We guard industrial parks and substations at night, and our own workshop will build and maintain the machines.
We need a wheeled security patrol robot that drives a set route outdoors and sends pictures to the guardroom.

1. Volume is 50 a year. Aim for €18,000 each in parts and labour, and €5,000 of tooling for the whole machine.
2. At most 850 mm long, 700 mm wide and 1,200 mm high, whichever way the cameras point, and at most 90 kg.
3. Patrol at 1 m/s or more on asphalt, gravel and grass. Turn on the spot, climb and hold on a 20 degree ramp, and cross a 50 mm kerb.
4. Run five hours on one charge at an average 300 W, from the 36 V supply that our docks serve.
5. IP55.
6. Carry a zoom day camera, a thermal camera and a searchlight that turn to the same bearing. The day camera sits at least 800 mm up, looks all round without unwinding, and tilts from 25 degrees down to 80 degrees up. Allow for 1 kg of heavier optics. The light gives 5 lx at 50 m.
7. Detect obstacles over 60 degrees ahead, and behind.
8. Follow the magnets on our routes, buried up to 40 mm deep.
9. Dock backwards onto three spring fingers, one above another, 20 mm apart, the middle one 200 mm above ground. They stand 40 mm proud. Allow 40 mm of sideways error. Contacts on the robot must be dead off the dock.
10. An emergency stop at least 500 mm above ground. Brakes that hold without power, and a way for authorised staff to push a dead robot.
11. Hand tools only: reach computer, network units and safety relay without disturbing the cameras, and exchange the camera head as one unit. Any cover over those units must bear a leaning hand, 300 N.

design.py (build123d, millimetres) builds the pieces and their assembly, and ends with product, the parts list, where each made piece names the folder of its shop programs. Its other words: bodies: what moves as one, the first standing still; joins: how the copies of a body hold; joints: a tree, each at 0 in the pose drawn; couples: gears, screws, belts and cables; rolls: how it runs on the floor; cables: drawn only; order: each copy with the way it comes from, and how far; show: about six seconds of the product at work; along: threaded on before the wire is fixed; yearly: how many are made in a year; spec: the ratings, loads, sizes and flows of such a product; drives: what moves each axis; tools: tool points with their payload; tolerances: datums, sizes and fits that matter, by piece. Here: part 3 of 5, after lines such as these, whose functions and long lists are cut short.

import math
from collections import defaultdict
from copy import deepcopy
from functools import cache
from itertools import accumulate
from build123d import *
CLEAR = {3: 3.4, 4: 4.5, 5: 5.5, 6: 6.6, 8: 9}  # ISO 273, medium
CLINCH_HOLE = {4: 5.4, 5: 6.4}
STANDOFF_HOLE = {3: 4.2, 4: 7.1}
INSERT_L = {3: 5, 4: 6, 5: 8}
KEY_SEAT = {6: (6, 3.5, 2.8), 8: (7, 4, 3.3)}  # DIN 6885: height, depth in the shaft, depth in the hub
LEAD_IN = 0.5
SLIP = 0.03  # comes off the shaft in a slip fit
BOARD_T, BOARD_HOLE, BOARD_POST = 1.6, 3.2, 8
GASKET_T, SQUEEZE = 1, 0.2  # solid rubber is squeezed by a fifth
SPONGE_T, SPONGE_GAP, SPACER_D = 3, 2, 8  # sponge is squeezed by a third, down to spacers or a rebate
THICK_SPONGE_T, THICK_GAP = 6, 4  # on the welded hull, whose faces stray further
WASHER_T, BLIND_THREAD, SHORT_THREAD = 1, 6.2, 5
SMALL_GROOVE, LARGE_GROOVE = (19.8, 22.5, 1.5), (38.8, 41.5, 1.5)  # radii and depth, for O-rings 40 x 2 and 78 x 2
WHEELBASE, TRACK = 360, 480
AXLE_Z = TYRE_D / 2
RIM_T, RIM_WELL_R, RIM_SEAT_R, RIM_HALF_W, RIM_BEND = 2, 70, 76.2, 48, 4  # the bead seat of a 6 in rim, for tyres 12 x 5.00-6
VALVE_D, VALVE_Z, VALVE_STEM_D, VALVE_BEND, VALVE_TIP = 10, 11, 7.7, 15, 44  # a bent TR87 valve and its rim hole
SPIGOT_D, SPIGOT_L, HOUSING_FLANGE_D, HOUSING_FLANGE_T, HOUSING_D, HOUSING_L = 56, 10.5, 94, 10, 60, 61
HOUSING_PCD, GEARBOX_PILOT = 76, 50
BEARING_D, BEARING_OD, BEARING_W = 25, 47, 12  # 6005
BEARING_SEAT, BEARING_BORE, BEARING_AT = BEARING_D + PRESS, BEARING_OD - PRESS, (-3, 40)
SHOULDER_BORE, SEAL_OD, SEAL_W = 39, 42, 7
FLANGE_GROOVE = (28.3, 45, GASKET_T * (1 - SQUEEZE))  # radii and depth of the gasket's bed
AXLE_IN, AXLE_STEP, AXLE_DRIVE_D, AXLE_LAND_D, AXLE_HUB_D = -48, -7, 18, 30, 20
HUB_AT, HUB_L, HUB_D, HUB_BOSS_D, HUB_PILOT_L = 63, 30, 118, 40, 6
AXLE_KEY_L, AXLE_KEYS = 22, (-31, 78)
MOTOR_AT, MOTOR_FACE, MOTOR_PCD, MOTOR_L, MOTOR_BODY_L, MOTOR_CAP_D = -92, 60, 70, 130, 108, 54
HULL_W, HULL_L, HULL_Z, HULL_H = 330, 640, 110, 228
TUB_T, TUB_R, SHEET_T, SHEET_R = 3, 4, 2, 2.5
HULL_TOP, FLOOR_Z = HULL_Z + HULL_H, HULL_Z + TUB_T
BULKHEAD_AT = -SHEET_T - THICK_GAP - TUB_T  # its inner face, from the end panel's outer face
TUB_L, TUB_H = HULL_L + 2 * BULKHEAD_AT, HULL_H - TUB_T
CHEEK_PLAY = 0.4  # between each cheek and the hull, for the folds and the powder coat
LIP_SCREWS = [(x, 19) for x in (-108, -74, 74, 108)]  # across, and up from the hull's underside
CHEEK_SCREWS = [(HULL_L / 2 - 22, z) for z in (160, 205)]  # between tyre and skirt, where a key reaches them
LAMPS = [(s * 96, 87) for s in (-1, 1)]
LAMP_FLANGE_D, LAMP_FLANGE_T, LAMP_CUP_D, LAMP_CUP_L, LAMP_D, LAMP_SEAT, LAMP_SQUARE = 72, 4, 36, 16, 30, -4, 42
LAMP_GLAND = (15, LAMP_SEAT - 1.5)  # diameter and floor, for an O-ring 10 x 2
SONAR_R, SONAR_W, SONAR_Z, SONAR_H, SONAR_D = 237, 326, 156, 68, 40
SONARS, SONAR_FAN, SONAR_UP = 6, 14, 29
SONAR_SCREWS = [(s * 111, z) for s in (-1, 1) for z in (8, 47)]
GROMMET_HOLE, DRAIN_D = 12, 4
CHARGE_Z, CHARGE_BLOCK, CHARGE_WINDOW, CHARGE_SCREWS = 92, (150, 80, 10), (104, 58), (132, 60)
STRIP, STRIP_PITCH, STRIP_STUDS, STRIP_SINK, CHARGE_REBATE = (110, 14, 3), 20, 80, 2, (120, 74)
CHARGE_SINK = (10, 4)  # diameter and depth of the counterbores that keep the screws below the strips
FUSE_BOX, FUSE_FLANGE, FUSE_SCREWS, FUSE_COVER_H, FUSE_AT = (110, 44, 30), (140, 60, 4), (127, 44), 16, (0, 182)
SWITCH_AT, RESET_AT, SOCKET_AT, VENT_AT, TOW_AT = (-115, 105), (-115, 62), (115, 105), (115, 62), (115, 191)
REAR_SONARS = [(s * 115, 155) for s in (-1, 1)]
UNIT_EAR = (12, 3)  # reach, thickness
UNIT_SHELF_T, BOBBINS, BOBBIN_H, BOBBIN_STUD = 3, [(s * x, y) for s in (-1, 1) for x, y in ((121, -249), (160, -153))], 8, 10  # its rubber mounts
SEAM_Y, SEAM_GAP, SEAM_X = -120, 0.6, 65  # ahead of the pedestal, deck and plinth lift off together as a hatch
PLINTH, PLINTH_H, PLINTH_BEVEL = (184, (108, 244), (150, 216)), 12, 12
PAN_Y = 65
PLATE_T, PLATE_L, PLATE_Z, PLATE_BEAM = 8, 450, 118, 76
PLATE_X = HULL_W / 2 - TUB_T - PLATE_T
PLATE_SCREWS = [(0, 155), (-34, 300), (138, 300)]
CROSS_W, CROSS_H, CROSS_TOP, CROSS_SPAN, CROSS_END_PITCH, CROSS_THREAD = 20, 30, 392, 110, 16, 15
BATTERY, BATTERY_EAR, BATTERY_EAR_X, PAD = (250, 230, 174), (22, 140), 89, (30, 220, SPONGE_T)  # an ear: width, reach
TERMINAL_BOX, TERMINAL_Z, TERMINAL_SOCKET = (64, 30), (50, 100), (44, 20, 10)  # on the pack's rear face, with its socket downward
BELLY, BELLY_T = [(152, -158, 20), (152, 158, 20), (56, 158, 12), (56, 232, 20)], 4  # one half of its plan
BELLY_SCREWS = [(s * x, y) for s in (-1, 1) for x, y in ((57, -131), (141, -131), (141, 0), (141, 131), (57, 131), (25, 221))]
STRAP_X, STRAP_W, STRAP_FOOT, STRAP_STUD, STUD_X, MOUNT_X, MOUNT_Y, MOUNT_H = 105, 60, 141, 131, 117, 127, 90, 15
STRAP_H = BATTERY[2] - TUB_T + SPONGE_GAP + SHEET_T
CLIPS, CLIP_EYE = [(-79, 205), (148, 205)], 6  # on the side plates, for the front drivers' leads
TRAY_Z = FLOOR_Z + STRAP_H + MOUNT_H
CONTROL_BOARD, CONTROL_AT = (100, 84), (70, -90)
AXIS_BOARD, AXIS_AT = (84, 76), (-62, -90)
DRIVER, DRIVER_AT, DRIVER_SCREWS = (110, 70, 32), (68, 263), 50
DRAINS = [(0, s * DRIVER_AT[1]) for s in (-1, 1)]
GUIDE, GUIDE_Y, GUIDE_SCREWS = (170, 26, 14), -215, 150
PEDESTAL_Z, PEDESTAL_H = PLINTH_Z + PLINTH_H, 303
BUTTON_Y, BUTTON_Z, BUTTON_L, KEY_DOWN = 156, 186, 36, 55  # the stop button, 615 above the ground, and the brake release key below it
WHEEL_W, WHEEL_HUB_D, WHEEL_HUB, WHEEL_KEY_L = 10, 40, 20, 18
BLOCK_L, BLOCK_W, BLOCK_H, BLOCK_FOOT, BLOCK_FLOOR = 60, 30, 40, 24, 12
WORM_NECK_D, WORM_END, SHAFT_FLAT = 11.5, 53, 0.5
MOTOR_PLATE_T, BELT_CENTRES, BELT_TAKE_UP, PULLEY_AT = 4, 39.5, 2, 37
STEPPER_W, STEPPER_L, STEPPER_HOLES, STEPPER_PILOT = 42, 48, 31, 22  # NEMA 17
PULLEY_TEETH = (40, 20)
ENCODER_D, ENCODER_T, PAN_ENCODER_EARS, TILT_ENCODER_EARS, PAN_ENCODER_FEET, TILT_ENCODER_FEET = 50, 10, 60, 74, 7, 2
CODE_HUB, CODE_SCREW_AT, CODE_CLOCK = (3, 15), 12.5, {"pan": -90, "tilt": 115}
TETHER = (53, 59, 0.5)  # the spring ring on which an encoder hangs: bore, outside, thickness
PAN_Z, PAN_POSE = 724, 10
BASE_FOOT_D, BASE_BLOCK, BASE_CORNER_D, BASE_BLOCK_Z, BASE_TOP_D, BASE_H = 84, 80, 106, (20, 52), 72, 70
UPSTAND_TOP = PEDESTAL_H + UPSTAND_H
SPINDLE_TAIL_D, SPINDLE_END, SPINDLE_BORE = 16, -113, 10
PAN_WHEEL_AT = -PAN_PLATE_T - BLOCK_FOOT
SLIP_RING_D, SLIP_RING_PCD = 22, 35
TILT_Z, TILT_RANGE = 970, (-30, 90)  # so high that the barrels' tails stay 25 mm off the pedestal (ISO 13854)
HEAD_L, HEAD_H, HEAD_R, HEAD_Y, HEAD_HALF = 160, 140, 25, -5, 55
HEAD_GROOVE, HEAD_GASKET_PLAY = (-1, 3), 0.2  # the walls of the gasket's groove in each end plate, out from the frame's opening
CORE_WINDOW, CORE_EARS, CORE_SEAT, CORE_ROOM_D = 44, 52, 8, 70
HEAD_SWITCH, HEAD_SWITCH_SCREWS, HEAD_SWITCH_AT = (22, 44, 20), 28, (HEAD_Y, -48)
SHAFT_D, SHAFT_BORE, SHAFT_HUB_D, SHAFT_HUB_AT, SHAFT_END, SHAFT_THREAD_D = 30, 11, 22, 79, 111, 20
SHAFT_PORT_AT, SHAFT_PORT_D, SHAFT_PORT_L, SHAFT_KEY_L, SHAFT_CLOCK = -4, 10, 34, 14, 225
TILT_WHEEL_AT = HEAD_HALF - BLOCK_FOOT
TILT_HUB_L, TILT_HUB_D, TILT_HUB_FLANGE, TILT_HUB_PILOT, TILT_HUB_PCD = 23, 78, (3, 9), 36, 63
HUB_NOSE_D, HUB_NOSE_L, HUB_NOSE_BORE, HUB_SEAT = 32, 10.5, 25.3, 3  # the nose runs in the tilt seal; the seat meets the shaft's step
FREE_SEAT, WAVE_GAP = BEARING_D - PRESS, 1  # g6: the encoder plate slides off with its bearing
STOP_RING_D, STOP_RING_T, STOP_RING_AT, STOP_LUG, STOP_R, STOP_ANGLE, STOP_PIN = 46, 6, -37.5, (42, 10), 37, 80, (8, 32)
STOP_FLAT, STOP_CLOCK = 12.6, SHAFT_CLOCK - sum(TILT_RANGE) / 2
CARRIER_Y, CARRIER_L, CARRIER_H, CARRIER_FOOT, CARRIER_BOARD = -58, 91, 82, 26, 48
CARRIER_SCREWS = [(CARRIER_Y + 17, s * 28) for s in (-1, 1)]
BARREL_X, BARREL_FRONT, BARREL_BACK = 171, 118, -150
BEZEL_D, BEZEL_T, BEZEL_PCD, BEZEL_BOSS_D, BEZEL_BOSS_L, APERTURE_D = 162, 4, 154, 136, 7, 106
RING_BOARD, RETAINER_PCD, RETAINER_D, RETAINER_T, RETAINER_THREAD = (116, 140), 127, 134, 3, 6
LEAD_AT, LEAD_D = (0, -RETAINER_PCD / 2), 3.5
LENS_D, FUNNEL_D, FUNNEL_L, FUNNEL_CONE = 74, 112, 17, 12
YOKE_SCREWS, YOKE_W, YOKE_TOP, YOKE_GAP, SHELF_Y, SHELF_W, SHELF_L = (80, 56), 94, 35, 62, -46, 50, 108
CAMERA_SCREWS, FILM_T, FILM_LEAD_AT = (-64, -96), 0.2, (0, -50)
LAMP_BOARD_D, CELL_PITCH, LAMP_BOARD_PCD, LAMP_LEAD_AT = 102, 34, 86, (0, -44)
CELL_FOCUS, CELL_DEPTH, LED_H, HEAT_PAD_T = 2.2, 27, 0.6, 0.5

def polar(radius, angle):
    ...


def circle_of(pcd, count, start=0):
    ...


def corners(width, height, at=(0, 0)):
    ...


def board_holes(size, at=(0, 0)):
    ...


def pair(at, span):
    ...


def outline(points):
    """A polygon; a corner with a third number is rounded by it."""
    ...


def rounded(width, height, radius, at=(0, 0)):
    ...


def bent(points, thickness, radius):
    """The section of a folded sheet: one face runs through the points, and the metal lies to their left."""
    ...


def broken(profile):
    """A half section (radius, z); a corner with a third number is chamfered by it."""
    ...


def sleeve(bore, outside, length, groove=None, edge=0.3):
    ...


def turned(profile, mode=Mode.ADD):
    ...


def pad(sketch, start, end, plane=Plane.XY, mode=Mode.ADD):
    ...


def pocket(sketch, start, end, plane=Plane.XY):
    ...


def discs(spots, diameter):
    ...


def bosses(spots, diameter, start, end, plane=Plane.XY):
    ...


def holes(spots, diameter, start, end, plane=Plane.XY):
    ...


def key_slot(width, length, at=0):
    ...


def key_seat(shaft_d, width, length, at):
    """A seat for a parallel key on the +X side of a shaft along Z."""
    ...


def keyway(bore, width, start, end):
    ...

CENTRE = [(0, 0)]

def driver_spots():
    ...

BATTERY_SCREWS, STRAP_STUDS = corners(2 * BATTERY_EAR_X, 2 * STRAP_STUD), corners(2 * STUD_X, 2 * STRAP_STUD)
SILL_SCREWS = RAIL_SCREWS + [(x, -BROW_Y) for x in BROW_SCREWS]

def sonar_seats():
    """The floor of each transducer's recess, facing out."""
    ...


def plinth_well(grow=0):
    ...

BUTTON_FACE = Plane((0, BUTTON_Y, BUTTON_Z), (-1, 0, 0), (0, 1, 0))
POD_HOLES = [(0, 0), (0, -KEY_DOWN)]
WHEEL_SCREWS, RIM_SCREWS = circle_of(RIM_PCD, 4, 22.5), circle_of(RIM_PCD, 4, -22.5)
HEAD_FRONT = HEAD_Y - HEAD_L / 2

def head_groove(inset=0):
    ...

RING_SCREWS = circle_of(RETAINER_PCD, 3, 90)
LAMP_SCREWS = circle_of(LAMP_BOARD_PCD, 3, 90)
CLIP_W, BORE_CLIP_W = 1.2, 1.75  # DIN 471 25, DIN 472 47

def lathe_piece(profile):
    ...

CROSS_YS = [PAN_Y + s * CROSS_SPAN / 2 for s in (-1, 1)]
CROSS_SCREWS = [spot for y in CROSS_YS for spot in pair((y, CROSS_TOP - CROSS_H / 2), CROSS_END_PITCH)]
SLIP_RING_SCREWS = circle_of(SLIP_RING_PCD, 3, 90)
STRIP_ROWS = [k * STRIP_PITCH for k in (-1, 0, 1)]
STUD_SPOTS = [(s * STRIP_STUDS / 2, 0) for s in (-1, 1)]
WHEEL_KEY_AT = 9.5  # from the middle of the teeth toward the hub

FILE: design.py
# ======== Tilt joint

SHAFT_STEP, SHAFT_NUT = SHAFT_HUB_AT + HUB_SEAT, SHAFT_HUB_AT + TILT_HUB_L
SHAFT_RELIEF = (SHAFT_NUT - 2, SHAFT_NUT, 18.4)
SHAFT_TIP = [((SHAFT_HUB_D - SLIP) / 2, SHAFT_STEP), ((SHAFT_HUB_D - SLIP) / 2, SHAFT_RELIEF[0], LEAD_IN), (SHAFT_RELIEF[2] / 2, SHAFT_RELIEF[0]),
             (SHAFT_RELIEF[2] / 2, SHAFT_RELIEF[1]), (SHAFT_THREAD_D / 2, SHAFT_RELIEF[1]), (SHAFT_THREAD_D / 2, SHAFT_END, 0.8), (SHAFT_BORE / 2, SHAFT_END)]
SHAFT_SHOULDER, SHAFT_KEY_AT = TILT_WHEEL_AT - WHEEL_W / 2, SHAFT_STEP + 9
TILT_SHAFT = [*[(r, -z, *edge) for r, z, *edge in SHAFT_TIP[::-1]], (FREE_SEAT / 2, -SHAFT_STEP, 0.3), (FREE_SEAT / 2, WAVE_GAP - HEAD_HALF), (SHAFT_D / 2, WAVE_GAP - HEAD_HALF, LEAD_IN),
              (SHAFT_D / 2, SHAFT_SHOULDER, LEAD_IN), (BEARING_SEAT / 2, SHAFT_SHOULDER), (BEARING_SEAT / 2, SHAFT_STEP, 0.3), *SHAFT_TIP]
TILT_SPACER = sleeve(BEARING_D + 0.1, 31, BLOCK_FOOT - WHEEL_HUB)
TILT_HUB = [(SHAFT_HUB_D / 2, HUB_SEAT, 0.3), (HUB_NOSE_BORE / 2, HUB_SEAT), (HUB_NOSE_BORE / 2, -HUB_NOSE_L, 0.3), (HUB_NOSE_D / 2 - 0.8, -HUB_NOSE_L), (HUB_NOSE_D / 2, 1.5 - HUB_NOSE_L),
            (HUB_NOSE_D / 2, 0), (20, 0, LEAD_IN), (20, TILT_HUB_FLANGE[0]), (TILT_HUB_D / 2, TILT_HUB_FLANGE[0], LEAD_IN), (TILT_HUB_D / 2, TILT_HUB_FLANGE[1], LEAD_IN),
            (TILT_HUB_PILOT / 2, TILT_HUB_FLANGE[1]), (TILT_HUB_PILOT / 2, TILT_HUB_L, 1), (SHAFT_HUB_D / 2, TILT_HUB_L, LEAD_IN)]


@cache
def make_tilt_shaft():
    """Hollow, with a port in its middle for the leads of both barrels, and a flat for the stop ring."""
    with BuildPart() as shaft:
        turned(TILT_SHAFT)
        key_seat(BEARING_D, 8, WHEEL_KEY_L, TILT_WHEEL_AT + WHEEL_KEY_AT)
        for s in (-1, 1):
            key_seat(SHAFT_HUB_D, 6, SHAFT_KEY_L, s * SHAFT_KEY_AT)
        pocket(outline(corners(SHAFT_D, SHAFT_D, (STOP_FLAT + SHAFT_D / 2, 0))), -HEAD_HALF, STOP_RING_AT + STOP_RING_T)
        pocket(key_slot(SHAFT_PORT_D, SHAFT_PORT_L, SHAFT_PORT_AT), 0, SHAFT_D, Plane.YZ)
    return shaft.part


@cache
def make_tilt_spacer():
    return lathe_piece(TILT_SPACER)


@cache
def make_tilt_hub():
    """The tilt seal runs on its nose, so bore and keyway open only on the dry side."""
    with BuildPart() as hub:
        turned(TILT_HUB)
        keyway(SHAFT_HUB_D, 6, -HUB_NOSE_L, TILT_HUB_L)
        holes(circle_of(TILT_HUB_PCD, 4, 45 - SHAFT_CLOCK), CLEAR[5], 0, TILT_HUB_L)
    return hub.part


@cache
def make_stop_ring():
    """Its lug meets a buffer just past each end of the tilt range."""
    (reach, width), keyed, play = STOP_LUG, Plane.XY.rotated((0, 0, STOP_CLOCK)), 0.15
    with BuildSketch() as bore:
        Circle(SHAFT_D / 2 + play)
        split(bisect_by=Plane.YZ.offset(STOP_FLAT + play), keep=Keep.BOTTOM)
    with BuildPart() as ring:
        with BuildSketch():
            Circle(STOP_RING_D / 2)
            add(rounded(reach, width, 2, (reach / 2, 0)))
        extrude(amount=STOP_RING_T)
        pocket(bore.sketch, 0, STOP_RING_T, keyed)
        holes([(0, STOP_RING_T / 2)], 3, 0, STOP_RING_D / 2, Plane.YZ.rotated((0, 0, STOP_CLOCK)))
    return ring.part


@cache
def make_head_gasket():
    with BuildPart() as gasket:
        pad(head_groove(HEAD_GASKET_PLAY), 0, SPONGE_T)
    return gasket.part


@cache
def make_board_carrier():
    """An angle on the drive plate. Its web lies on z = 0 and runs from the plate along +X."""
    with BuildPart() as carrier:
        pad(bent([(0, CARRIER_FOOT), (0, 0), (CARRIER_L, 0)], SHEET_T, SHEET_R), -CARRIER_H / 2, CARRIER_H / 2, Plane.XZ)
        holes(board_holes(AXIS_BOARD, (CARRIER_BOARD, 0)), STANDOFF_HOLE[3], 0, SHEET_T)
        holes([(y, x - CARRIER_Y) for x, y in CARRIER_SCREWS], CLINCH_HOLE[4], 0, SHEET_T, Plane.YZ)
    return carrier.part


# ======== Circuit boards, bare


def square_board(size):
    with BuildPart() as board:
        pad(rounded(*size, 3), 0, BOARD_T)
        holes(board_holes(size), BOARD_HOLE, 0, BOARD_T)
    return board.part


@cache
def make_control_board():
    return square_board(CONTROL_BOARD)


@cache
def make_axis_board():
    return square_board(AXIS_BOARD)


@cache
def make_ring_board():
    with BuildPart() as board:
        bosses(CENTRE, RING_BOARD[1], 0, BOARD_T)
        holes(CENTRE, RING_BOARD[0], 0, BOARD_T)
        holes(RING_SCREWS + [LEAD_AT], BOARD_HOLE, 0, BOARD_T)
    return board.part


@cache
def make_searchlight_board():
    with BuildPart() as board:
        bosses(CENTRE, LAMP_BOARD_D, 0, BOARD_T)
        holes(LAMP_SCREWS + [LAMP_LEAD_AT], BOARD_HOLE, 0, BOARD_T)
    return board.part



CAP_HEAD = {3: (5.5, 3, 2.5), 4: (7, 4, 3), 5: (8.5, 5, 4), 6: (10, 6, 5), 8: (13, 8, 6)}  # ISO 4762: diameter, height, key
BUTTON_HEAD = {3: (5.7, 1.65, 2), 4: (7.6, 2.2, 2.5), 5: (9.5, 2.75, 3), 6: (10.5, 3.3, 4)}  # ISO 7380
NYLON_NUT = {4: (7, 3.2, 5), 5: (8, 4.7, 6.2), 8: (13, 6.8, 9.2)}  # flats, height of the hexagon, height
TERMINAL_T, PLAIN_NUT_H, PLAIN_WASHER_T, SPRING_WASHER_T = 1, 3.2, 0.8, 1  # M4: ISO 4032, ISO 7089, DIN 6796


def hexagon(flats):
    with BuildSketch() as sketch:
        RegularPolygon(flats / 2, 6, major_radius=False)
    return sketch.sketch


def block(width, depth, start, end, at=(0, 0), plane=Plane.XY, mode=Mode.ADD):
    pad(outline(corners(width, depth, at)), start, end, plane, mode)


@cache
def make_cap_screw(d, length):
    head, height, key = CAP_HEAD[d]
    with BuildPart() as screw:
        turned([(0, -length), (d / 2, -length, 0.1 * d), (d / 2, 0), (head / 2, 0), (head / 2, height, 0.08 * d), (0, height)])
        pocket(hexagon(key), 0.45 * height, height)
    return screw.part


@cache
def make_button_screw(d, length):
    head, height, key = BUTTON_HEAD[d]
    with BuildPart() as screw:
        turned([(0, -length), (d / 2, -length, 0.1 * d), (d / 2, 0), (head / 2, 0), (head / 2, 0.2 * height), (0.39 * head, 0.68 * height), (0.24 * head, height), (0, height)])
        pocket(hexagon(key), 0.35 * height, height)
    return screw.part


@cache
def make_set_screw(d, length):
    with BuildPart() as screw:
        turned([(0, -length), (d / 2, -length, 0.12 * d), (d / 2, 0), (0, 0)])
        pocket(hexagon(d / 2), -2.3, 0)
    return screw.part


@cache
def make_ring(bore, outside, length):
    """Washers, sleeves and plain posts."""
    with BuildPart() as ring:
        bosses(CENTRE, outside, 0, length)
        if bore:
            holes(CENTRE, bore, 0, length)
    return ring.part


@cache
def make_bonded_seal():
    """M6. The screw bears on its steel ring; the rubber lip lies inside the ring."""
    return lathe_piece([(3.35, 0.3), (4.1, 0), (5.5, 0), (5.5, WASHER_T), (4.1, WASHER_T), (3.35, WASHER_T - 0.3)])


@cache
def make_bobbin():
    with BuildPart() as bobbin:
        bosses(CENTRE, 15, 0, BOBBIN_H)
        bosses(CENTRE, 4, -BOBBIN_STUD, BOBBIN_H + BOBBIN_STUD)
    return bobbin.part


@cache
def make_race(bore, outside, width, shoulder, outer=False):
    """Half of a sealed ball bearing: the inner ring with its row of balls, or the outer ring with its seals."""
    row, ball = (bore + outside) / 4, (outside - bore) / 7
    with BuildPart() as race:
        add(make_ring(shoulder + 0.5, outside, width) if outer else make_ring(bore, shoulder, width))
        with Locations((0, 0, width / 2)):
            Torus(row, ball + 0.2 * outer, mode=Mode.SUBTRACT if outer else Mode.ADD)
    return race.part


@cache
def make_insert(d):
    return lathe_piece([(d / 2, -INSERT_L[d]), (d / 2 + 0.5, -INSERT_L[d]), (d / 2 + 0.5, 0), (d / 2, 0)])


@cache
def make_antenna():
    return lathe_piece([(0, -12), (4, -12, 0.6), (4, 0), (8, 0), (8, 14), (6, 18), (4.5, 100, 2), (0, 100)])


@cache
def make_dowel(d, length):
    return lathe_piece([(0, 0), (d / 2, 0, d / 10), (d / 2, length, d / 10), (0, length)])


@cache
def make_clinch_nut(d):
    shank, body = CLINCH_HOLE[d] / 2, {4: 7.9, 5: 8.7}[d] / 2
    return lathe_piece([(d / 2, -0.9), (shank, -0.9), (shank, 0), (body, 0), (body, 2), (d / 2, 2)])


@cache
def make_blind_nut(d):
    """A clinch nut with a closed end, which lets no water through."""
    shank, body, barrel = CLINCH_HOLE[d] / 2, {4: 7.9, 5: 8.7}[d] / 2, {4: 5.2, 5: 6}[d] / 2
    return lathe_piece([(d / 2, -0.9), (shank, -0.9), (shank, 0), (body, 0), (body, 2), (barrel, 2), (barrel, 11.2, 0.6), (0, 11.2), (0, 8.9), (d / 2, 8.9)])


@cache
def make_blind_standoff():
    with BuildPart() as post:
        bosses(CENTRE, STANDOFF_HOLE[4], 0, 12)
        holes(CENTRE, 4, 5.5, 12)
    return post.part


@cache
def make_ring_terminal():
    with BuildPart() as terminal:
        bosses(CENTRE, 8, 0, TERMINAL_T)
        block(8, 4, 0, TERMINAL_T, (-6, 0))
        bosses([(0, 2.5)], 5, -18, -8, Plane.YZ)
        holes(CENTRE, 4.3, 0, TERMINAL_T)
        holes([(0, 2.5)], 3.6, -18, -11, Plane.YZ)
    return terminal.part


@cache
def make_cable_clip():
    with BuildPart() as clip:
        pad(rounded(16, 16, 2), 0, 2)
        block(8, 5, 2, CLIP_EYE)
        bosses([(0, CLIP_EYE)], 8, -4, 4, Plane.YZ)
        holes([(0, CLIP_EYE)], 5.2, -4, 4, Plane.YZ)
        block(8, 3.6, CLIP_EYE, 2 * CLIP_EYE, mode=Mode.SUBTRACT)
    return clip.part


@cache
def make_nut(d, flats, height):
    with BuildPart() as nut:
        pad(hexagon(flats), 0, height)
        holes(CENTRE, d, 0, height)
    return nut.part

@cache
def make_nylon_nut(d):
    flats, shoulder, height = NYLON_NUT[d]
    with BuildPart() as nut:
        add(make_nut(d, flats, shoulder))
        turned([(d / 2, shoulder), (0.47 * flats, shoulder), (0.4 * flats, height), (d / 2, height)])
    return nut.part


@cache
def make_lock_nut(d, outside, height):
    with BuildPart() as nut:
        turned([(d / 2, 0), (outside / 2, 0, 1.5), (outside / 2, height), (d / 2, height)])
        with PolarLocations(outside / 2, 4):
            Box(4, 4, 3 * height, mode=Mode.SUBTRACT)
    return nut.part


@cache
def make_key(width, length):
    """DIN 6885 A. It lies along Z, with its underside on x = 0."""
    with BuildPart() as key:
        pad(key_slot(width, length), 0, KEY_SEAT[width][0], Plane.YZ)
    return key.part


@cache
def make_circlip(bore, outside, thickness, gap):
    with BuildPart() as clip:
        add(make_ring(bore, outside, thickness))
        block(outside, gap, 0, thickness, (outside / 2, 0), mode=Mode.SUBTRACT)
    return clip.part


@cache
def make_lip_seal(shaft, outside):
    lip, rim = shaft / 2, outside / 2
    return lathe_piece([(rim - 1.5, 0), (rim, 0, 0.4), (rim, SEAL_W), (lip + 1, SEAL_W), (lip, 3), (lip, 1.5), (lip + 2, 1.5), (lip + 2.5, SEAL_W - 1.5), (rim - 1.5, SEAL_W - 1.5)])


@cache
def make_o_ring(bore, cord):
    with BuildPart() as ring:
        Torus((bore + cord) / 2, cord / 2)
    return ring.part


@cache
def make_v_ring():
    """It grips the neck under the block, and its lip lies on the pedestal's upstand, at z = 0. It follows 1.2 in height and 2.4 aside."""
    neck, back = BASE_FOOT_D / 2, PAN_Z + BASE_BLOCK_Z[0] - PEDESTAL_Z - UPSTAND_TOP  # 11 wide when free; drawn with its lip bent back
    return lathe_piece([(neck, 2.2), (neck + 5.4, -0.3), (neck + 6, 1), (neck + 1.8, 3), (neck + 6, 3), (neck + 6, 5), (neck + 3.5, back), (neck, back)])


@cache
def make_grommet(sheet, cable):
    hole = GROMMET_HOLE / 2
    return lathe_piece([(cable / 2, -1.5), (hole - 0.5, -1.5), (hole + 0.7, 0), (hole, 0), (hole, sheet), (hole + 2, sheet), (hole + 2, sheet + 1.5), (cable / 2, sheet + 1.5)])


@cache
def make_drain_valve():
    """A duckbill on a grommet: it lets condensate out and no spray in. Its slit is not drawn"""
    with BuildPart() as valve:
        add(make_grommet(TUB_T, DRAIN_D))
        loft([Plane.XY.offset(-1.5) * rounded(8, 8, 3), Plane.XY.offset(-10) * rounded(10, 1.6, 0.6)])
    return valve.part


@cache
def make_plinth_seal():
    """A sponge strip round the deck's opening."""
    with BuildPart() as strip:
        pad(plinth_well(8), 0, PLINTH_H - 0.5)  # 13 high when free and 9 under the plinth; drawn so that it stays below the plinth's top
        pocket(plinth_well(1), 0, PLINTH_H)
    return strip.part


@cache
def make_tyre_valve():
    """It enters the rim's well along +Z and bends outboard, to +X, where a chuck of 20 mm goes on in the open dish."""
    tip = VALVE_TIP - VALVE_Z
    with BuildPart() as valve:
        turned([(0, -5), (VALVE_D / 2 + 1, -5), (VALVE_D / 2 + 1, -0.2), (VALVE_D / 2, 0), (VALVE_D / 2, RIM_T + 1, 0.8), (0, RIM_T + 1)])
        revolve(discs(CENTRE, VALVE_STEM_D), Axis((VALVE_BEND, 0, 0), (0, 1, 0)), 90)
        bosses([(0, VALVE_BEND)], VALVE_STEM_D, VALVE_BEND, tip, Plane.YZ)
        bosses([(0, VALVE_BEND)], VALVE_D - 1, tip - 11, tip, Plane.YZ)  # the cap
    return valve.part


@cache
def make_breather():
    return lathe_piece([(0, -8), (4, -8, 0.6), (4, 0), (8, 0), (8, 6), (12, 7), (12, 20, 3), (0, 20)])


GEARBOX_FACE = -TUB_T - PLATE_T
UPRIGHT = Plane((0, 0, MOTOR_AT), (1, 0, 0), (0, 1, 0))


@cache
def make_gearbox():
    """Right-angle planetary gearbox, frame 60, in the axle's coordinates."""
    with BuildPart() as case:
        bosses(CENTRE, GEARBOX_PILOT - SLIP, GEARBOX_FACE, GEARBOX_FACE + 3)
        pad(rounded(70, 70, 8), GEARBOX_FACE - 12, GEARBOX_FACE)
        bosses(CENTRE, 61, MOTOR_AT, GEARBOX_FACE - 12)
        pad(rounded(62, 62, 5), -31, 31, UPRIGHT)
        bosses(CENTRE, 52, 31, MOTOR_FACE - 12, UPRIGHT)
        pad(rounded(60, 60, 4), MOTOR_FACE - 12, MOTOR_FACE, UPRIGHT)
        holes(CENTRE, 30.2, MOTOR_AT, 0)
        holes(CENTRE, 50.2, MOTOR_AT + 31.9, MOTOR_AT + 58.1)
        holes(CENTRE, 22.2, -12, MOTOR_FACE, UPRIGHT)
        holes(CENTRE, 34.2, 17.9, 28.1, UPRIGHT)
        holes(CENTRE, GEARBOX_PILOT, MOTOR_FACE - 4, MOTOR_FACE, UPRIGHT)
        holes(circle_of(HOUSING_PCD, 4, 45), 6, GEARBOX_FACE - 12, GEARBOX_FACE)
        holes(circle_of(MOTOR_PCD, 4, 45), 5, MOTOR_FACE - 12, MOTOR_FACE, UPRIGHT)
    return case.part


@cache
def make_gearbox_output():
    with BuildPart() as output:
        bosses(CENTRE, 30, MOTOR_AT + 11.5, GEARBOX_FACE + 3)
        bosses(CENTRE, 50, MOTOR_AT + 32, MOTOR_AT + 58)  # planet carrier
        holes(CENTRE, AXLE_DRIVE_D, AXLE_IN - 2, 0)
        keyway(AXLE_DRIVE_D, 6, AXLE_IN - 2, 0)
    return output.part


@cache
def make_gearbox_input():
    with BuildPart() as coupling:
        bosses(CENTRE, 22, -11.9, MOTOR_FACE - 5, UPRIGHT)
        bosses(CENTRE, 34, 18, 28, UPRIGHT)  # bevel pinion
        holes(CENTRE, 14, MOTOR_FACE - 32, MOTOR_FACE, UPRIGHT)
        block(9.3, 5, MOTOR_FACE - 32, MOTOR_FACE, (4.65, 0), UPRIGHT, Mode.SUBTRACT)
    return coupling.part


@cache
def make_wheel_motor():
    """Servo motor, frame 60: winding, brake and encoder cap, with a power and a signal socket."""
    with BuildPart() as motor:
        pad(rounded(60, 60, 4), 0, MOTOR_BODY_L)
        holes(circle_of(MOTOR_PCD + 8, 4, 45), 20, 7, MOTOR_L)
        bosses(CENTRE, MOTOR_CAP_D, MOTOR_BODY_L, MOTOR_L)
        bosses(CENTRE, GEARBOX_PILOT - SLIP, -3, 0)
        block(14, 20, 62, 80, (35, 0))
        block(18, 16, MOTOR_L - 18, MOTOR_L - 4, (31, 0))
        holes(circle_of(MOTOR_PCD, 4, 45), CLEAR[5], 0, 7)
        turned([(0, -3), (7.1, -3), (7.1, 11.9), (16.3, 11.9), (16.3, 62.1), (0, 62.1)], Mode.SUBTRACT)
    return motor.part


@cache
def make_wheel_rotor():
    with BuildPart() as rotor:
        turned([(0, -30), (7, -30, 0.5), (7, 12), (16, 12), (16, 62), (0, 62)])
        block(9, 5, -28, -8, (4.5, 0))
    return rotor.part


@cache
def make_stepper():
    with BuildPart() as motor:
        pad(outline(broken([(x, y, 4) for x, y in corners(STEPPER_W, STEPPER_W)])), -STEPPER_L, 0)
        bosses(CENTRE, STEPPER_PILOT, 0, 2)
        block(6, 16, -STEPPER_L - 5, -STEPPER_L, (-12, 0))
        holes(corners(STEPPER_HOLES, STEPPER_HOLES), 3, -6, 0)
        turned([(0, 2), (2.6, 2), (2.6, -7.9), (13.2, -7.9), (13.2, -40.1), (0, -40.1)], Mode.SUBTRACT)
    return motor.part


@cache
def make_stepper_rotor():
    with BuildPart() as rotor:
        turned([(0, -40), (13, -40), (13, -8), (2.5, -8), (2.5, 24, 0.3), (0, 24)])
        block(2, 5, 6, 24, (3.5 - SHAFT_FLAT, 0), mode=Mode.SUBTRACT)
    return rotor.part


def pulley_radius(teeth):
    return teeth / math.pi - 0.25  # GT2: 2 mm pitch


@cache
def make_pulley(teeth, bore, hub):
    radius = pulley_radius(teeth)
    with BuildPart() as pulley:
        turned([(bore / 2, 0), (hub / 2, 0), (hub / 2, 7), (radius + 1.5, 7), (radius + 1.5, 8), (radius, 8), (radius, 16), (bore / 2, 16)])
        holes(circle_of(2 * radius - 0.3, teeth), 1.1, 8, 16)
        if teeth == min(PULLEY_TEETH):
            turned([(bore / 2, 15), (radius + 1.5, 15), (radius + 1.5, 16), (bore / 2, 16)])
        holes([(0, 3.5)], 3, 0, hub, Plane.YZ)
    return pulley.part


@cache
def make_belt():
    """The back of the belt, round the large pulley at the origin and the small one on +Y."""
    large, small = map(pulley_radius, PULLEY_TEETH)
    lean = math.degrees(math.asin((large - small) / BELT_CENTRES))
    with BuildPart() as belt:
        for more, mode in ((0.7, Mode.ADD), (0, Mode.SUBTRACT)):
            (x0, y0), (x1, y1) = polar(large + more, lean), polar(small + more, lean)
            with BuildSketch():
                with BuildLine():
                    ThreePointArc((-x0, y0), (0, -large - more), (x0, y0))
                    ThreePointArc((x1, BELT_CENTRES + y1), (0, BELT_CENTRES + small + more), (-x1, BELT_CENTRES + y1))
                    for s in (-1, 1):
                        Line((s * x0, y0), (s * x1, BELT_CENTRES + y1))
                make_face()
            extrude(amount=6, mode=mode)
    return belt.part


@cache
def make_encoder(shaft, ears, feet):
    """The case rides on its ring in bearings of its own. A spring tether holds it against turning and gives 0.5 aside."""
    bore, outside, thickness = TETHER
    with BuildPart() as case:
        bosses(CENTRE, outside, feet, feet + thickness)
        block(ears, 7, feet, feet + thickness)
        holes(CENTRE, bore, feet, feet + thickness)
        block(7, bore + 2, feet, feet + thickness)
        bosses(CENTRE, ENCODER_D, feet, feet + ENCODER_T)
        bosses(circle_of(ears, 2), 8, 0, feet + 2)
        holes(circle_of(ears, 2), CLEAR[3], 0, feet + 2)
        holes(CENTRE, shaft + 6.4, 0, feet + ENCODER_T)
        holes(CENTRE, ENCODER_D - 6, feet + 3, feet + 7)
    return case.part


@cache
def make_encoder_ring(shaft):
    bore, hub, disc = (shaft + SLIP) / 2, shaft / 2 + CODE_HUB[0], ENCODER_D / 2 - 4
    with BuildPart() as ring:
        turned([(bore, 0), (hub, 0), (hub, 4), (disc, 4), (disc, 6), (hub, 6), (hub, CODE_HUB[1]), (bore, CODE_HUB[1])])
        holes([(0, CODE_SCREW_AT)], 3, 0, hub, Plane.YZ)
    return ring.part


@cache
def make_slip_ring():
    with BuildPart() as case:
        turned([(0, -34), (SLIP_RING_D / 2, -34, 1), (SLIP_RING_D / 2, 0), (22, 0), (22, 2.5), (4, 2.5), (4, -28), (0, -28)])
        holes(SLIP_RING_SCREWS, CLEAR[3], 0, 2.5)
    return case.part


@cache
def make_slip_ring_sleeve():
    return lathe_piece([(3.75, 0), (SPINDLE_BORE / 2, 0), (SPINDLE_BORE / 2, 8, 0.8), (3.75, 8)])


@cache
def make_battery():
    rear = (0, (BATTERY[1] + TERMINAL_BOX[1]) / 2)
    with BuildPart() as battery:
        Box(*BATTERY, align=(Align.CENTER, Align.CENTER, Align.MIN))
        fillet(battery.edges().filter_by(Axis.X).group_by(Axis.Z)[-1], 4)
        for s in (-1, 1):
            pad(rounded(BATTERY_EAR[0], 2 * BATTERY_EAR[1], 4, (s * BATTERY_EAR_X, 0)), 0, TUB_T)
            pocket(rounded(28, 100, 8, (s * BATTERY_EAR_X, 0)), 0, 18)  # a grip
        holes(BATTERY_SCREWS, CLEAR[5] + 1, 0, TUB_T)
        block(*TERMINAL_BOX, *TERMINAL_Z, rear)
        pocket(keyed_socket(*TERMINAL_SOCKET[:2], rear), TERMINAL_Z[0], TERMINAL_Z[0] + TERMINAL_SOCKET[2])
    return battery.part


def keyed_socket(width, depth, at):
    return outline(broken([(x, y, 2) if k == 0 else (x, y) for k, (x, y) in enumerate(corners(width, depth, at))]))


@cache
def make_unit(size, span=0, fins=0):
    """A cased unit with two keyed sockets in its top; span: of two tapped holes in its base."""
    width, depth, height = size
    with BuildPart() as unit:
        pad(rounded(width, depth, 3), 0, height)
        for s in (-1, 1):
            pocket(keyed_socket(max(width / 2, 16), 8, (0, s * (depth / 2 - 7))), height - 8, height)
        if fins:
            with Locations((0, 0, height)), GridLocations(width / (fins + 1), 0, fins, 1):
                Box(4, depth - 28, 12, mode=Mode.SUBTRACT)
        if span:
            holes(pair((0, 0), span), 4, 0, 8)
    return unit.part


@cache
def make_eared_unit(size, fins=0):
    """A cased unit that is screwed down from above."""
    reach, thickness = UNIT_EAR
    with BuildPart() as unit:
        add(make_unit(size, 0, fins))
        pad(rounded(18, size[1] + 2 * reach, 3), 0, thickness)
        holes(pair((0, 0), size[1] + reach), CLEAR[4], 0, thickness)
    return unit.part


@cache
def make_fuse_box():
    """Its terminals face into the hull, along +Z from the panel's inner face. Fuses and charging relay lie outside, under its cover."""
    face = -SHEET_T - FUSE_FLANGE[2]
    with BuildPart() as box:
        add(make_unit(FUSE_BOX))
        pad(rounded(*FUSE_BOX[:2], 3), face - FUSE_COVER_H, 0)
        chamfer(box.edges().group_by(Axis.Z)[0], 1.5)
        pad(rounded(*FUSE_FLANGE[:2], 6), face, -SHEET_T)
        block(FUSE_BOX[0] + 6, 14, face - 10, face)  # the cover's two latches
        holes(corners(*FUSE_SCREWS), CLEAR[4] + 0.5, face, -SHEET_T)
    return box.part


@cache
def make_guide_sensor():
    with BuildPart() as sensor:
        pad(rounded(GUIDE[0], GUIDE[1], 3), -4, 0)
        pad(rounded(GUIDE_SCREWS - 16, GUIDE[1], 3), -GUIDE[2], -4)
        holes([(s * GUIDE_SCREWS / 2, 0) for s in (-1, 1)], CLEAR[4], -4, 0)
        holes(CENTRE, 18, -3, 0)
    return sensor.part


@cache
def make_sonar():
    """A closed-face ranging module."""
    rim = SONAR_D / 2
    return lathe_piece([(0, -4), (rim - 4, -4), (rim - 4, 0), (rim, 0), (rim, 4, 0.8), (rim - 2.5, 4), (rim - 2.5, 3.2), (9, 3.2), (9, 3.7), (0, 3.7)])


@cache
def make_headlamp():
    return lathe_piece([(0, -18), (5, -18, 0.8), (5, 0), (LAMP_D / 2, 0), (LAMP_D / 2, 7), (12, 10), (7, 12), (0, 12.6)])


@cache
def make_panel_unit(head, behind, knob=0):
    """A unit for a 22.3 mm hole, with an M22 neck. head: rows of radius and height in front of the panel."""
    with BuildPart() as unit:
        turned([(0, -behind), (10, -behind), (10, -14), (11, -14), (11, 0), *head, (0, head[-1][1])])
        if knob:
            pad(rounded(8, knob, 3), head[-1][1], head[-1][1] + 10)
    return unit.part


@cache
def make_key_switch():
    """Its key is out."""
    face = 20
    with BuildPart() as switch:
        add(make_panel_unit(((15, 0), (15, 9, 1), (10, 9), (10, face, 1)), BUTTON_L))
        block(2, 9, 5, face, mode=Mode.SUBTRACT)
    return switch.part


@cache
def make_zoom_camera():
    """A zoom block, from the front face of its bracket."""
    shelf = SHELF_Y + SHEET_T
    with BuildPart() as camera:
        pad(rounded(58, 62, 6), -124, -16)
        turned([(0, -16), (28, -16), (28, 2), (LENS_D / 2, 2), (LENS_D / 2, 10, 0.6), (LENS_D / 2 - 2.5, 10), (LENS_D / 2 - 2.5, 8.4), (LENS_D / 2 - 1.5, 8), (LENS_D / 2 - 1.5, 6), (0, 6)])
        block(24, 14, CAMERA_SCREWS[1] - 8, CAMERA_SCREWS[0] + 8, (0, shelf + 7))
        block(24, 8, -129, -124, (0, 10))
        holes([(0, z) for z in CAMERA_SCREWS], 4, -shelf, -shelf - 8, Plane.XZ)
    return camera.part


@cache
def make_zoom_lens():
    rim = LENS_D / 2 - 1.5
    with BuildPart() as lens:
        with BuildSketch(Plane.XZ):
            with BuildLine():
                Polyline((0, 14), (0, 6), (rim, 6), (rim, 8))
                TangentArc((0, 14), (rim, 8), tangent=(1, 0))
            make_face()
        revolve(axis=Axis.Z)
    return lens.part


@cache
def make_heater():
    """A clear conductive film on the window's inner face, with a tab for its leads."""
    with BuildPart() as film:
        bosses(CENTRE, APERTURE_D - 2, -FILM_T, 0)
        block(8, 3, -1, 0, FILM_LEAD_AT)
    return film.part


CELLS = circle_of(2 * CELL_PITCH, 6)


@cache
def make_reflector():
    """Six parabolic cells reach down round the LEDs, each with its focus on one: about 20,000 cd, or 8 lx at 50 m."""
    vertex = LED_H - CELL_FOCUS
    rim = math.sqrt(4 * CELL_FOCUS * (CELL_DEPTH - vertex))
    with BuildPart() as cell:
        with BuildSketch(Plane.XZ):
            with BuildLine():
                Bezier((0, vertex), (rim / 2, vertex), (rim, CELL_DEPTH))
                Polyline((rim, CELL_DEPTH), (0, CELL_DEPTH), (0, vertex))
            make_face()
        revolve(axis=Axis.Z)
    with BuildPart() as reflector:
        bosses(CENTRE, APERTURE_D - 2, 4, CELL_DEPTH)
        bosses(CELLS, 16, 0.2, 4)
        bosses(LAMP_SCREWS, 7, 0, 4)
        with Locations(*CELLS):
            add(cell.part, mode=Mode.SUBTRACT)
        holes(LAMP_SCREWS, BOARD_HOLE, 0, CELL_DEPTH)
        holes(LAMP_SCREWS, 6.5, 5.5, CELL_DEPTH)
    return reflector.part


@cache
def make_thermal_core():
    with BuildPart() as core:
        pad(rounded(36, 36, 5), -26, 0)
        pad(rounded(10, CORE_EARS + 9, 4), -3, 0)
        bosses(CENTRE, 20, 0, 10)
        holes(pair((0, 0), CORE_EARS), CLEAR[3], -3, 0)
    return core.part


# ======== Where each copy goes, in the order of assembly

PLACES, BODIES, JOINS, FASTENERS = defaultdict(list), defaultdict(list), [], {}
JOINTS, COUPLES, DRIVES, ROLLING = [], [], [], []
UP, DOWN, FLIP = (0, 0, 1), (0, 0, -1), Rot(180, 0, 0)
OUTWARD = Location(Plane.YZ)  # turns a piece's +Z to +X


def point(frame, *at):
    return [round(v, 3) for v in (frame * Pos(*at or (0, 0, 0))).position]


def heading(frame, way=UP):
    return [round(v, 6) for v in (frame * Pos(*way)).position - frame.position]


def on(frame, spots, z=0, flipped=False):
    return [frame * Pos(x, y, z) * Rot(180 * flipped, 0, 0) for x, y in spots]


class Bench:
    """A sub-assembly. A copy's way in is given in its own coordinates, from its place outward."""

    def __init__(self, name, body="chassis"):
        self.name, self.body, self.steps = name, body, []

    def copy(self, piece, place, body=None, **joins):
        PLACES[piece].append(place)
        name = f"{piece}-{len(PLACES[piece])}"
        BODIES[body or self.body].append(name)
        JOINS.extend([name, other, kind] for kind, others in joins.items() for other in others)
        return name

    def step(self, names, frame, way=UP, travel=40, path=None, in_place=None, turn=None):
        move = {"in_place": in_place} if in_place else {"path": [heading(frame, leg) for leg in path]} if path else {"from": heading(frame, way), "travel": travel}
        self.steps.append({"put": names, **move, **({"turn": turn} if turn else {})})

    def put(self, piece, places, way=UP, travel=40, body=None, path=None, in_place=None, turn=None, **joins):
        places, batches = places if isinstance(places, list) else [places], defaultdict(list)
        names = [self.copy(piece, place, body, **joins) for place in places]
        for name, place in zip(names, places):
            batches[str([heading(place, leg) for leg in path or [way]])].append((name, place))
        for batch in batches.values():
            self.step([name for name, _ in batch], batch[0][1], way, travel, path, in_place, turn)
        return names

    def unit(self, parts, way=UP, travel=40):
        """The fixed and the moving parts of a bought unit: piece, place, body."""
        names = [self.copy(*part) for part in parts]
        self.step(names, parts[0][1], way, travel)
        return names

    def bearing(self, size, place, seat, turning, way=UP, travel=80):
        """Presses a bearing into its seat, and gives its inner ring."""
        outer, inner = self.unit([(f"Bearing {size} outer ring", place, None), (f"Bearing {size} inner ring", place, turning)], way, travel)
        JOINS.append([outer, *seat, "press"])
        return [inner]

    def fasten(self, kind, size, places, sealed=False, **how):
        """sealed: it passes a wall that keeps water out, and gets a sealing washer."""
        if sealed:
            self.put(f"Sealing washer {size[:2]}", places, **how)
            places = [place * Pos(0, 0, WASHER_T) for place in places]
        norm = {"Cap screw": "ISO4762", "Button screw": "ISO7380", "Lamp screw": "ISO7380", "Set screw": "ISO4026", "Clinch nut": "CLINCH", "Standoff": "STANDOFF",
                "Stud": "STUD", "Insert": "INSERT", "Nut": "ISO4032", "Lock nut": "ISO10511", "Thin nut": "ISO4035", "Washer": "ISO7089", "Dowel": "ISO2338", "O ring": "ORING"}[kind]
        piece = f"{kind} {size}" + ", nylon patch" * kind.endswith("screw")
        FASTENERS[piece] = {"bought": f"{norm} {size}"}
        if kind.endswith("screw"):
            FASTENERS[piece]["finish"] = "blackened stainless steel" if kind == "Cap screw" else "stainless steel"
        return self.put(piece, places, **how)

    def mount(self, other, frame=Location(), **move):
        self.steps.append({"group": other.name, "steps": other.steps})
        self.step(["@" + other.name], frame, **move)


def hinge(name, base, frame, way=UP, **more):
    JOINTS.append({"name": name, "type": "hinge", "on": base, "moves": name, "at": point(frame), "axis": heading(frame, way), **more})


GROUND = Location()
SIDES = {s: Location(Plane((s * HULL_W / 2, 0, 0), (0, s, 0), (s, 0, 0))) for s in (-1, 1)}
FRONT, REAR = (Location(Plane((0, s * HULL_L / 2, HULL_Z), (-s, 0, 0), (0, s, 0))) for s in (-1, 1))
WHEELS = {"front right": (-1, -1, 20), "rear right": (-1, 1, 130), "front left": (1, -1, 250), "rear left": (1, 1, 70)}  # side, end, angle of the valve
NECK = Pos(0, PAN_Y, PAN_Z)
SPINDLE_FRAME = NECK * Rot(0, 0, PAN_POSE)
HEAD = Pos(0, PAN_Y, TILT_Z) * Rot(0, 0, PAN_POSE)
TILT = HEAD * OUTWARD
SHAFT_FRAME = TILT * Rot(0, 0, SHAFT_CLOCK)
NOSE = HEAD * Location(Plane.XZ.offset(-HEAD_FRONT))
BARRELS = {s: HEAD * Pos(s * BARREL_X, 0, 0) * Location(Plane.XZ) for s in (-1, 1)}
CARRIER = TILT * Location(Plane((CARRIER_Y, 0, HEAD_HALF), (0, 0, -1), (1, 0, 0)))
GEARS = {"pan": NECK * Location(Plane((0, 0, PAN_WHEEL_AT), (-1, 0, 0), DOWN)), "tilt": TILT * Location(Plane((0, 0, TILT_WHEEL_AT), (0, 1, 0), DOWN))}
WHEEL_CLOCK = {"pan": 180 - PAN_POSE, "tilt": 90 - SHAFT_CLOCK}
TRAY_TOP = TRAY_Z + SHEET_T
BUTTON = Pos(0, 0, PEDESTAL_Z) * Location(BUTTON_FACE)
KEY_SWITCH = BUTTON * Pos(*POD_HOLES[1])
FUSES = REAR * Pos(*FUSE_AT, -SHEET_T) * Rot(0, 180, 0)
HEAD_NETWORK = TILT * Pos(*HEAD_SWITCH_AT, HEAD_HALF) * FLIP * Rot(0, 0, 90)


def axle_frame(side, end):
    return SIDES[side] * Pos(side * end * WHEELBASE / 2, AXLE_Z)


def key_place(frame, shaft_d, width, at):
    return frame * Pos(shaft_d / 2 - KEY_SEAT[width][1], 0, at)


def code_screw(ring, shaft):
    return ring * Pos(shaft / 2 + CODE_HUB[0], 0, CODE_SCREW_AT) * OUTWARD


def beyond(end, spots):
    return [(x, y) for x, y in spots if end * (y - SEAM_Y) > 0]


def on_sides(spots, z=0, flipped=False):
    return [place for s in SIDES for place in on(SIDES[s], [(s * y, height) for y, height in spots], z, flipped)]


def cheek_spots(end):
    return [(end * y, HULL_Z + z) for y, z in CHEEK_SCREWS]


def build_hull(line):
    """The box is welded and coated bare. Nuts, studs and rubber go in afterwards."""
    bench = Bench("hull weldment")
    tub = bench.put("Hull tub", Pos(0, 0, HULL_Z))
    bulkheads = bench.put("Bulkhead", [end * Pos(0, 0, BULKHEAD_AT) for end in (FRONT, REAR)], weld=tub)  # TIG, all round
    rim = bench.put("Hull rim", Pos(0, 0, HULL_Z + TUB_H), weld=tub + bulkheads)
    line.mount(bench)
    for end, bulkhead in zip((FRONT, REAR), bulkheads):
        line.put("Blind nut M4", on(end, LIP_SCREWS, BULKHEAD_AT, True), press=[bulkhead])
    line.put("Blind nut M4", on_sides(cheek_spots(-1) + cheek_spots(1), -TUB_T, True), press=tub)
    line.put("Blind nut M5", on(GROUND, SILL_SCREWS, HULL_Z + TUB_H, True), press=rim)
    line.put("Blind nut M5", on(GROUND, BELLY_SCREWS, FLOOR_Z), press=tub)
    line.fasten("Stud", "M5x12", on(GROUND, STRAP_STUDS, HULL_Z), way=DOWN, press=tub)
    guide = [(s * GUIDE_SCREWS / 2, GUIDE_Y) for s in (-1, 1)]
    line.put("Blind nut M4", on(GROUND, guide, FLOOR_Z), press=tub)
    line.put("Floor grommet", Pos(0, GUIDE_Y, HULL_Z))
    line.put("Drain valve", on(GROUND, DRAINS, HULL_Z), press=tub)
    line.put("Guide sensor", Pos(0, GUIDE_Y, HULL_Z), DOWN)
    line.fasten("Button screw", "M4x12", on(GROUND, guide, HULL_Z - 4, True))
    plates = line.put("Side plate", [Pos(x, 0, AXLE_Z) * OUTWARD for x in (-PLATE_X - PLATE_T, PLATE_X)], (0, 1, 0), 240)
    line.fasten("Button screw", "M6x12", on_sides(PLATE_SCREWS), sealed=True)
    return plates


def build_wheel_drive(line, name, side, end, angle):
    wheel, rotor = f"{name} wheel", f"{name} rotor"
    frame = axle_frame(side, end)
    spun = frame * Rot(0, 0, angle)
    bench = Bench(f"{name} axle cartridge")
    housing = bench.put("Bearing housing", frame)
    rings = bench.bearing(6005, frame * Pos(0, 0, BEARING_AT[1]), housing, wheel, DOWN)
    between = frame * Pos(0, 0, BEARING_AT[0] + BEARING_W)
    bench.put("Axle spacer", between, DOWN, 60)
    bench.put("Axle inner spacer", between, DOWN, 60, wheel)
    rings += bench.bearing(6005, frame * Pos(0, 0, BEARING_AT[0]), housing, wheel, DOWN)
    bench.put("Bore circlip", frame * Pos(0, 0, BEARING_AT[0] - BORE_CLIP_W), DOWN)
    bench.put("Axle", spun, UP, 120, wheel, press=rings)
    bench.put("Axle circlip", spun * Pos(0, 0, BEARING_AT[0] - CLIP_W), DOWN, 60, wheel)
    bench.put("Axle seal", frame * Pos(0, 0, HOUSING_L - SEAL_W), UP, 50, press=housing)
    bench.put("Axle key", [key_place(spun, d, 6, at) for d, at in zip((AXLE_DRIVE_D, AXLE_HUB_D), AXLE_KEYS)], (1, 0, 0), 50, wheel)
    bench.put("Axle gasket", frame * Pos(0, 0, FLANGE_GROOVE[2] - GASKET_T), DOWN, 60)
    line.mount(bench, frame, travel=80)

    bench, flange = Bench(f"{name} gearmotor"), frame * Location(UPRIGHT.offset(MOTOR_FACE))
    _, output, coupling = bench.unit([("Gearbox", frame, None), ("Gearbox output", spun, wheel), ("Gearbox input", frame, rotor)])
    motor = bench.unit([("Wheel motor", flange * Rot(0, 0, 90 - 90 * side * end), None), ("Wheel motor rotor", flange, rotor)])
    bench.fasten("Cap screw", "M5x16", on(flange, circle_of(MOTOR_PCD, 4, 45), 7), travel=150)
    line.mount(bench, frame, path=[(0, 0, -43), (0, 290, 0)])
    line.fasten("Cap screw", "M6x30", on(frame, circle_of(HOUSING_PCD, 4, 45), HOUSING_FLANGE_T), sealed=True, travel=120)
    hinge(wheel, "chassis", frame * Pos(0, 0, (TRACK - HULL_W) / 2), (0, 0, side))
    hinge(rotor, "chassis", flange)
    COUPLES.append({"follows": rotor, "drive": wheel, "ratio": 40 * side, "between": [coupling, output], "unit": True})
    DRIVES.append({"joint": wheel, "by": motor, "rated": 20, "peak": 35, "speed": 450, "brake": True})


def build_wheel(line, name, side, end, angle):
    wheel, spun = f"{name} wheel", axle_frame(side, end) * Rot(0, 0, angle)
    middle = spun * Pos(0, 0, (TRACK - HULL_W) / 2)
    line.put("Wheel hub", spun * Pos(0, 0, HUB_AT), body=wheel)
    line.put("Hub washer", spun * Pos(0, 0, HUB_AT + HUB_L), body=wheel)
    line.fasten("Cap screw", "M8x16", spun * Pos(0, 0, HUB_AT + HUB_L + 3), body=wheel)
    bench = Bench(wheel, wheel)
    rim = bench.put("Rim half", middle)
    valve = middle * Pos(RIM_WELL_R, 0, VALVE_Z) * Rot(0, -90, 0)
    swing = {"at": point(valve, VALVE_BEND, 0, 0), "axis": heading(valve, (0, 1, 0)), "angle": -90}
    bench.put("Tyre valve", valve, DOWN, 50, turn=swing, press=rim)  # it is part of the tube
    tyre = bench.put("Tyre", middle * Rot(90 - 90 * side, 0, 0), (0, 0, -side), 120, press=rim)  # the tube's pressure seats the beads
    bench.put("Rim half", middle * FLIP, UP, 70, press=tyre)
    bench.fasten("Cap screw", "M8x16", on(middle, RIM_SCREWS, -RIM_T, True), travel=80)
    bench.fasten("Lock nut", "M8", on(middle, RIM_SCREWS, RIM_T), travel=80)
    line.mount(bench, middle, travel=120)
    line.fasten("Cap screw", "M8x16", on(middle, WHEEL_SCREWS, RIM_T), travel=80, body=wheel)
    ROLLING.append([wheel, *tyre])


def build_electrics(line, plates):
    for end in (-1, 1):  # through the bulkheads
        line.put("Servo driver", on(GROUND, [at for at in driver_spots() if end * at[1] > 0], FLOOR_Z), path=[(0, 0, 45), (0, end * 120, 0)])
    line.fasten("Button screw", "M4x10", on(GROUND, [spot for at in driver_spots() for spot in pair(at, DRIVER_SCREWS)], HULL_Z, True), sealed=True)
    for name, side in (("right", -1), ("left", 1)):
        line.put("Cable clip", on(SIDES[side], [(side * y, z) for y, z in CLIPS], GEARBOX_FACE, True), UP, 20, glue=[plates[side > 0]])
        bench, mounts = Bench(f"{name} strap"), pair((side * MOUNT_X, 0), 2 * MOUNT_Y)
        strap = bench.put("Battery strap", Pos(side * STRAP_X, 0, FLOOR_Z) * Rot(0, 0, 90 - 90 * side))
        bench.fasten("Stud", "M4x6", on(GROUND, mounts, FLOOR_Z + STRAP_H - SHEET_T), way=DOWN, press=strap)
        bench.fasten("Clinch nut", "M5", on(GROUND, pair((side * BATTERY_EAR_X, 0), 2 * STRAP_STUD), FLOOR_Z + SHEET_T), travel=200, press=strap)
        bench.put("Rubber mount", on(GROUND, mounts, FLOOR_Z + STRAP_H))
        bench.put("Battery pad", Pos(side * STRAP_X, 0, FLOOR_Z + STRAP_H - SHEET_T - PAD[2]), DOWN, 190, glue=strap)  # self-adhesive
        line.mount(bench, travel=300)
    line.fasten("Lock nut", "M5", on(GROUND, STRAP_STUDS, FLOOR_Z + SHEET_T), travel=240)

    bench = Bench("electronics tray")
    tray = bench.put("Tray", Pos(0, 0, TRAY_Z))
    posts = board_holes(CONTROL_BOARD, CONTROL_AT) + board_holes(AXIS_BOARD, AXIS_AT)
    bench.fasten("Standoff", "M3x8", on(GROUND, posts, TRAY_Z), way=DOWN, press=tray)
    bench.put("Control board", Pos(*CONTROL_AT, TRAY_Z + BOARD_POST))
    bench.put("Axis board", Pos(*AXIS_AT, TRAY_Z + BOARD_POST))
    bench.fasten("Button screw", "M3x6", on(GROUND, posts, TRAY_Z + BOARD_POST + BOARD_T))
    line.mount(bench, travel=120)
    line.fasten("Button screw", "M4x6", on(GROUND, corners(2 * MOUNT_X, 2 * MOUNT_Y), TRAY_TOP))
    line.put("Cross member", [Pos(0, y, CROSS_TOP - CROSS_H / 2) for y in CROSS_YS])
    line.fasten("Cap screw", "M6x20", on_sides(CROSS_SCREWS, -TUB_T))


def build_battery(line):
    line.put("Battery", Pos(0, 0, HULL_Z), DOWN, 190)
    line.fasten("Button screw", "M5x12", on(GROUND, BATTERY_SCREWS, HULL_Z, True))
    bench, top = Bench("belly plate"), HULL_Z - THICK_GAP
    plate = bench.put("Belly plate", Pos(0, 0, top - BELLY_T))
    bench.put("Belly gasket", Pos(0, 0, top), glue=plate)
    bench.put("Belly spacer", on(GROUND, BELLY_SCREWS, top))
    line.mount(bench, way=DOWN)
    line.fasten("Button screw", "M5x16", on(GROUND, BELLY_SCREWS, top - BELLY_T, True))


def clamp_terminal(bench, seat):
    """Between a plain nut and a lock nut lies only metal, which the spring washer keeps pressed."""
    heights = accumulate((PLAIN_WASHER_T, TERMINAL_T, PLAIN_WASHER_T, SPRING_WASHER_T))
    terminal, washer, spring, nut = (seat * Pos(0, 0, z) for z in heights)
    bench.fasten("Washer", "M4", seat)
    bench.put("Ring terminal", terminal)
    bench.fasten("Washer", "M4", washer)
    bench.put("Spring washer", spring)
    bench.fasten("Lock nut", "M4", nut)

def build_end_panels(line):
    front = Bench("front panel")
    front_panel = front.put("Front panel", FRONT)
    lamp_screws = [spot for at in LAMPS for spot in corners(LAMP_SQUARE, LAMP_SQUARE, at)]
    front.put("Blind nut M4", on(FRONT, lamp_screws, -SHEET_T, True), press=front_panel)
    front.put("Panel grommet", FRONT * Pos(0, SONAR_Z + SONAR_UP, -SHEET_T))
    front.fasten("O ring", "40x2", on(FRONT, LAMPS, SMALL_GROOVE[2] - 1))
    front.put("Headlamp bezel", on(FRONT, LAMPS))
    front.fasten("Lamp screw", "M4x10", on(FRONT, lamp_screws, LAMP_FLANGE_T))
    front.fasten("O ring", "10x2", on(FRONT, LAMPS, LAMP_GLAND[1] + 1))
    front.put("Headlamp", on(FRONT, LAMPS, LAMP_SEAT))
    bench, band = Bench("sonar array"), FRONT * Pos(0, SONAR_Z)
    housing = bench.put("Sonar housing", band)
    bench.fasten("Insert", "M4x6", on(band, SONAR_SCREWS, 0, True), press=housing)
    bench.put("Sonar transducer", [band * Location(seat) for seat in sonar_seats()], glue=housing)
    front.mount(bench, FRONT)
    front.fasten("Button screw", "M4x8", on(band, SONAR_SCREWS, -SHEET_T, True), sealed=True)

    rear = Bench("rear panel")
    rear_panel = rear.put("Rear panel", REAR)
    bench, block_at = Bench("charging contacts"), REAR * Pos(0, CHARGE_Z)
    fuse_screws = corners(*FUSE_SCREWS, FUSE_AT)
    rear.put("Blind nut M4", on(block_at, corners(*CHARGE_SCREWS), -SHEET_T, True) + on(REAR, fuse_screws, -SHEET_T, True), press=rear_panel)
    bench.put("Contact block", block_at)
    for k, y in enumerate(STRIP_ROWS):
        contact, bed = Bench(f"contact {k + 1}"), block_at * Pos(0, y, CHARGE_BLOCK[2] - STRIP_SINK)
        contact.fasten("Stud", "M4x25", on(bed, STUD_SPOTS, STRIP[2], True), way=DOWN, press=contact.put("Charging strip", bed))
        bench.mount(contact, REAR)
        nuts = on(block_at * Pos(0, y), STUD_SPOTS, SPONGE_GAP, True)
        bench.fasten("Lock nut", "M4", nuts[:1], sealed=True)
        bench.fasten("Nut", "M4", nuts[1:], sealed=True)
        clamp_terminal(bench, nuts[1] * Pos(0, 0, WASHER_T + PLAIN_NUT_H))
    bench.put("Contact gasket", block_at * Pos(0, 0, SPONGE_GAP - SPONGE_T), DOWN)
    rear.mount(bench, REAR)
    rear.fasten("Button screw", "M4x12", on(block_at, corners(*CHARGE_SCREWS), CHARGE_BLOCK[2] - CHARGE_SINK[1]))
    for piece, spots in (("Main switch", [SWITCH_AT]), ("Reset button", [RESET_AT]), ("Charging socket", [SOCKET_AT]), ("Tow socket", [TOW_AT]), ("Ultrasonic sensor", REAR_SONARS)):
        rear.put(piece, on(REAR, spots), UP, 60)
        rear.put("Panel nut", on(REAR, spots, -SHEET_T, True), UP, 60)
    rear.put("Fuse box", FUSES, DOWN, 60)
    rear.fasten("Button screw", "M4x10", on(REAR, fuse_screws, FUSE_FLANGE[2]))
    rear.put("Breather", on(REAR, [VENT_AT]))
    rear.fasten("Thin nut", "M8", on(REAR, [VENT_AT], -SHEET_T, True))
    for bench, panel, frame, end in ((front, front_panel, FRONT, -1), (rear, rear_panel, REAR, 1)):
        bench.put("Panel gasket", frame * Pos(0, 0, -SHEET_T - THICK_SPONGE_T), DOWN, 60, glue=panel)  # self-adhesive
        bench.put("Hull spacer", on(frame, LIP_SCREWS, -SHEET_T, True), glue=panel)
        line.mount(bench, frame, path=[(0, -6, 0), (0, 0, 80)])
        line.fasten("Button screw", "M4x14", on(frame, LIP_SCREWS))
        line.fasten("Button screw", "M4x8", on_sides(cheek_spots(end), CHEEK_PLAY + SHEET_T))
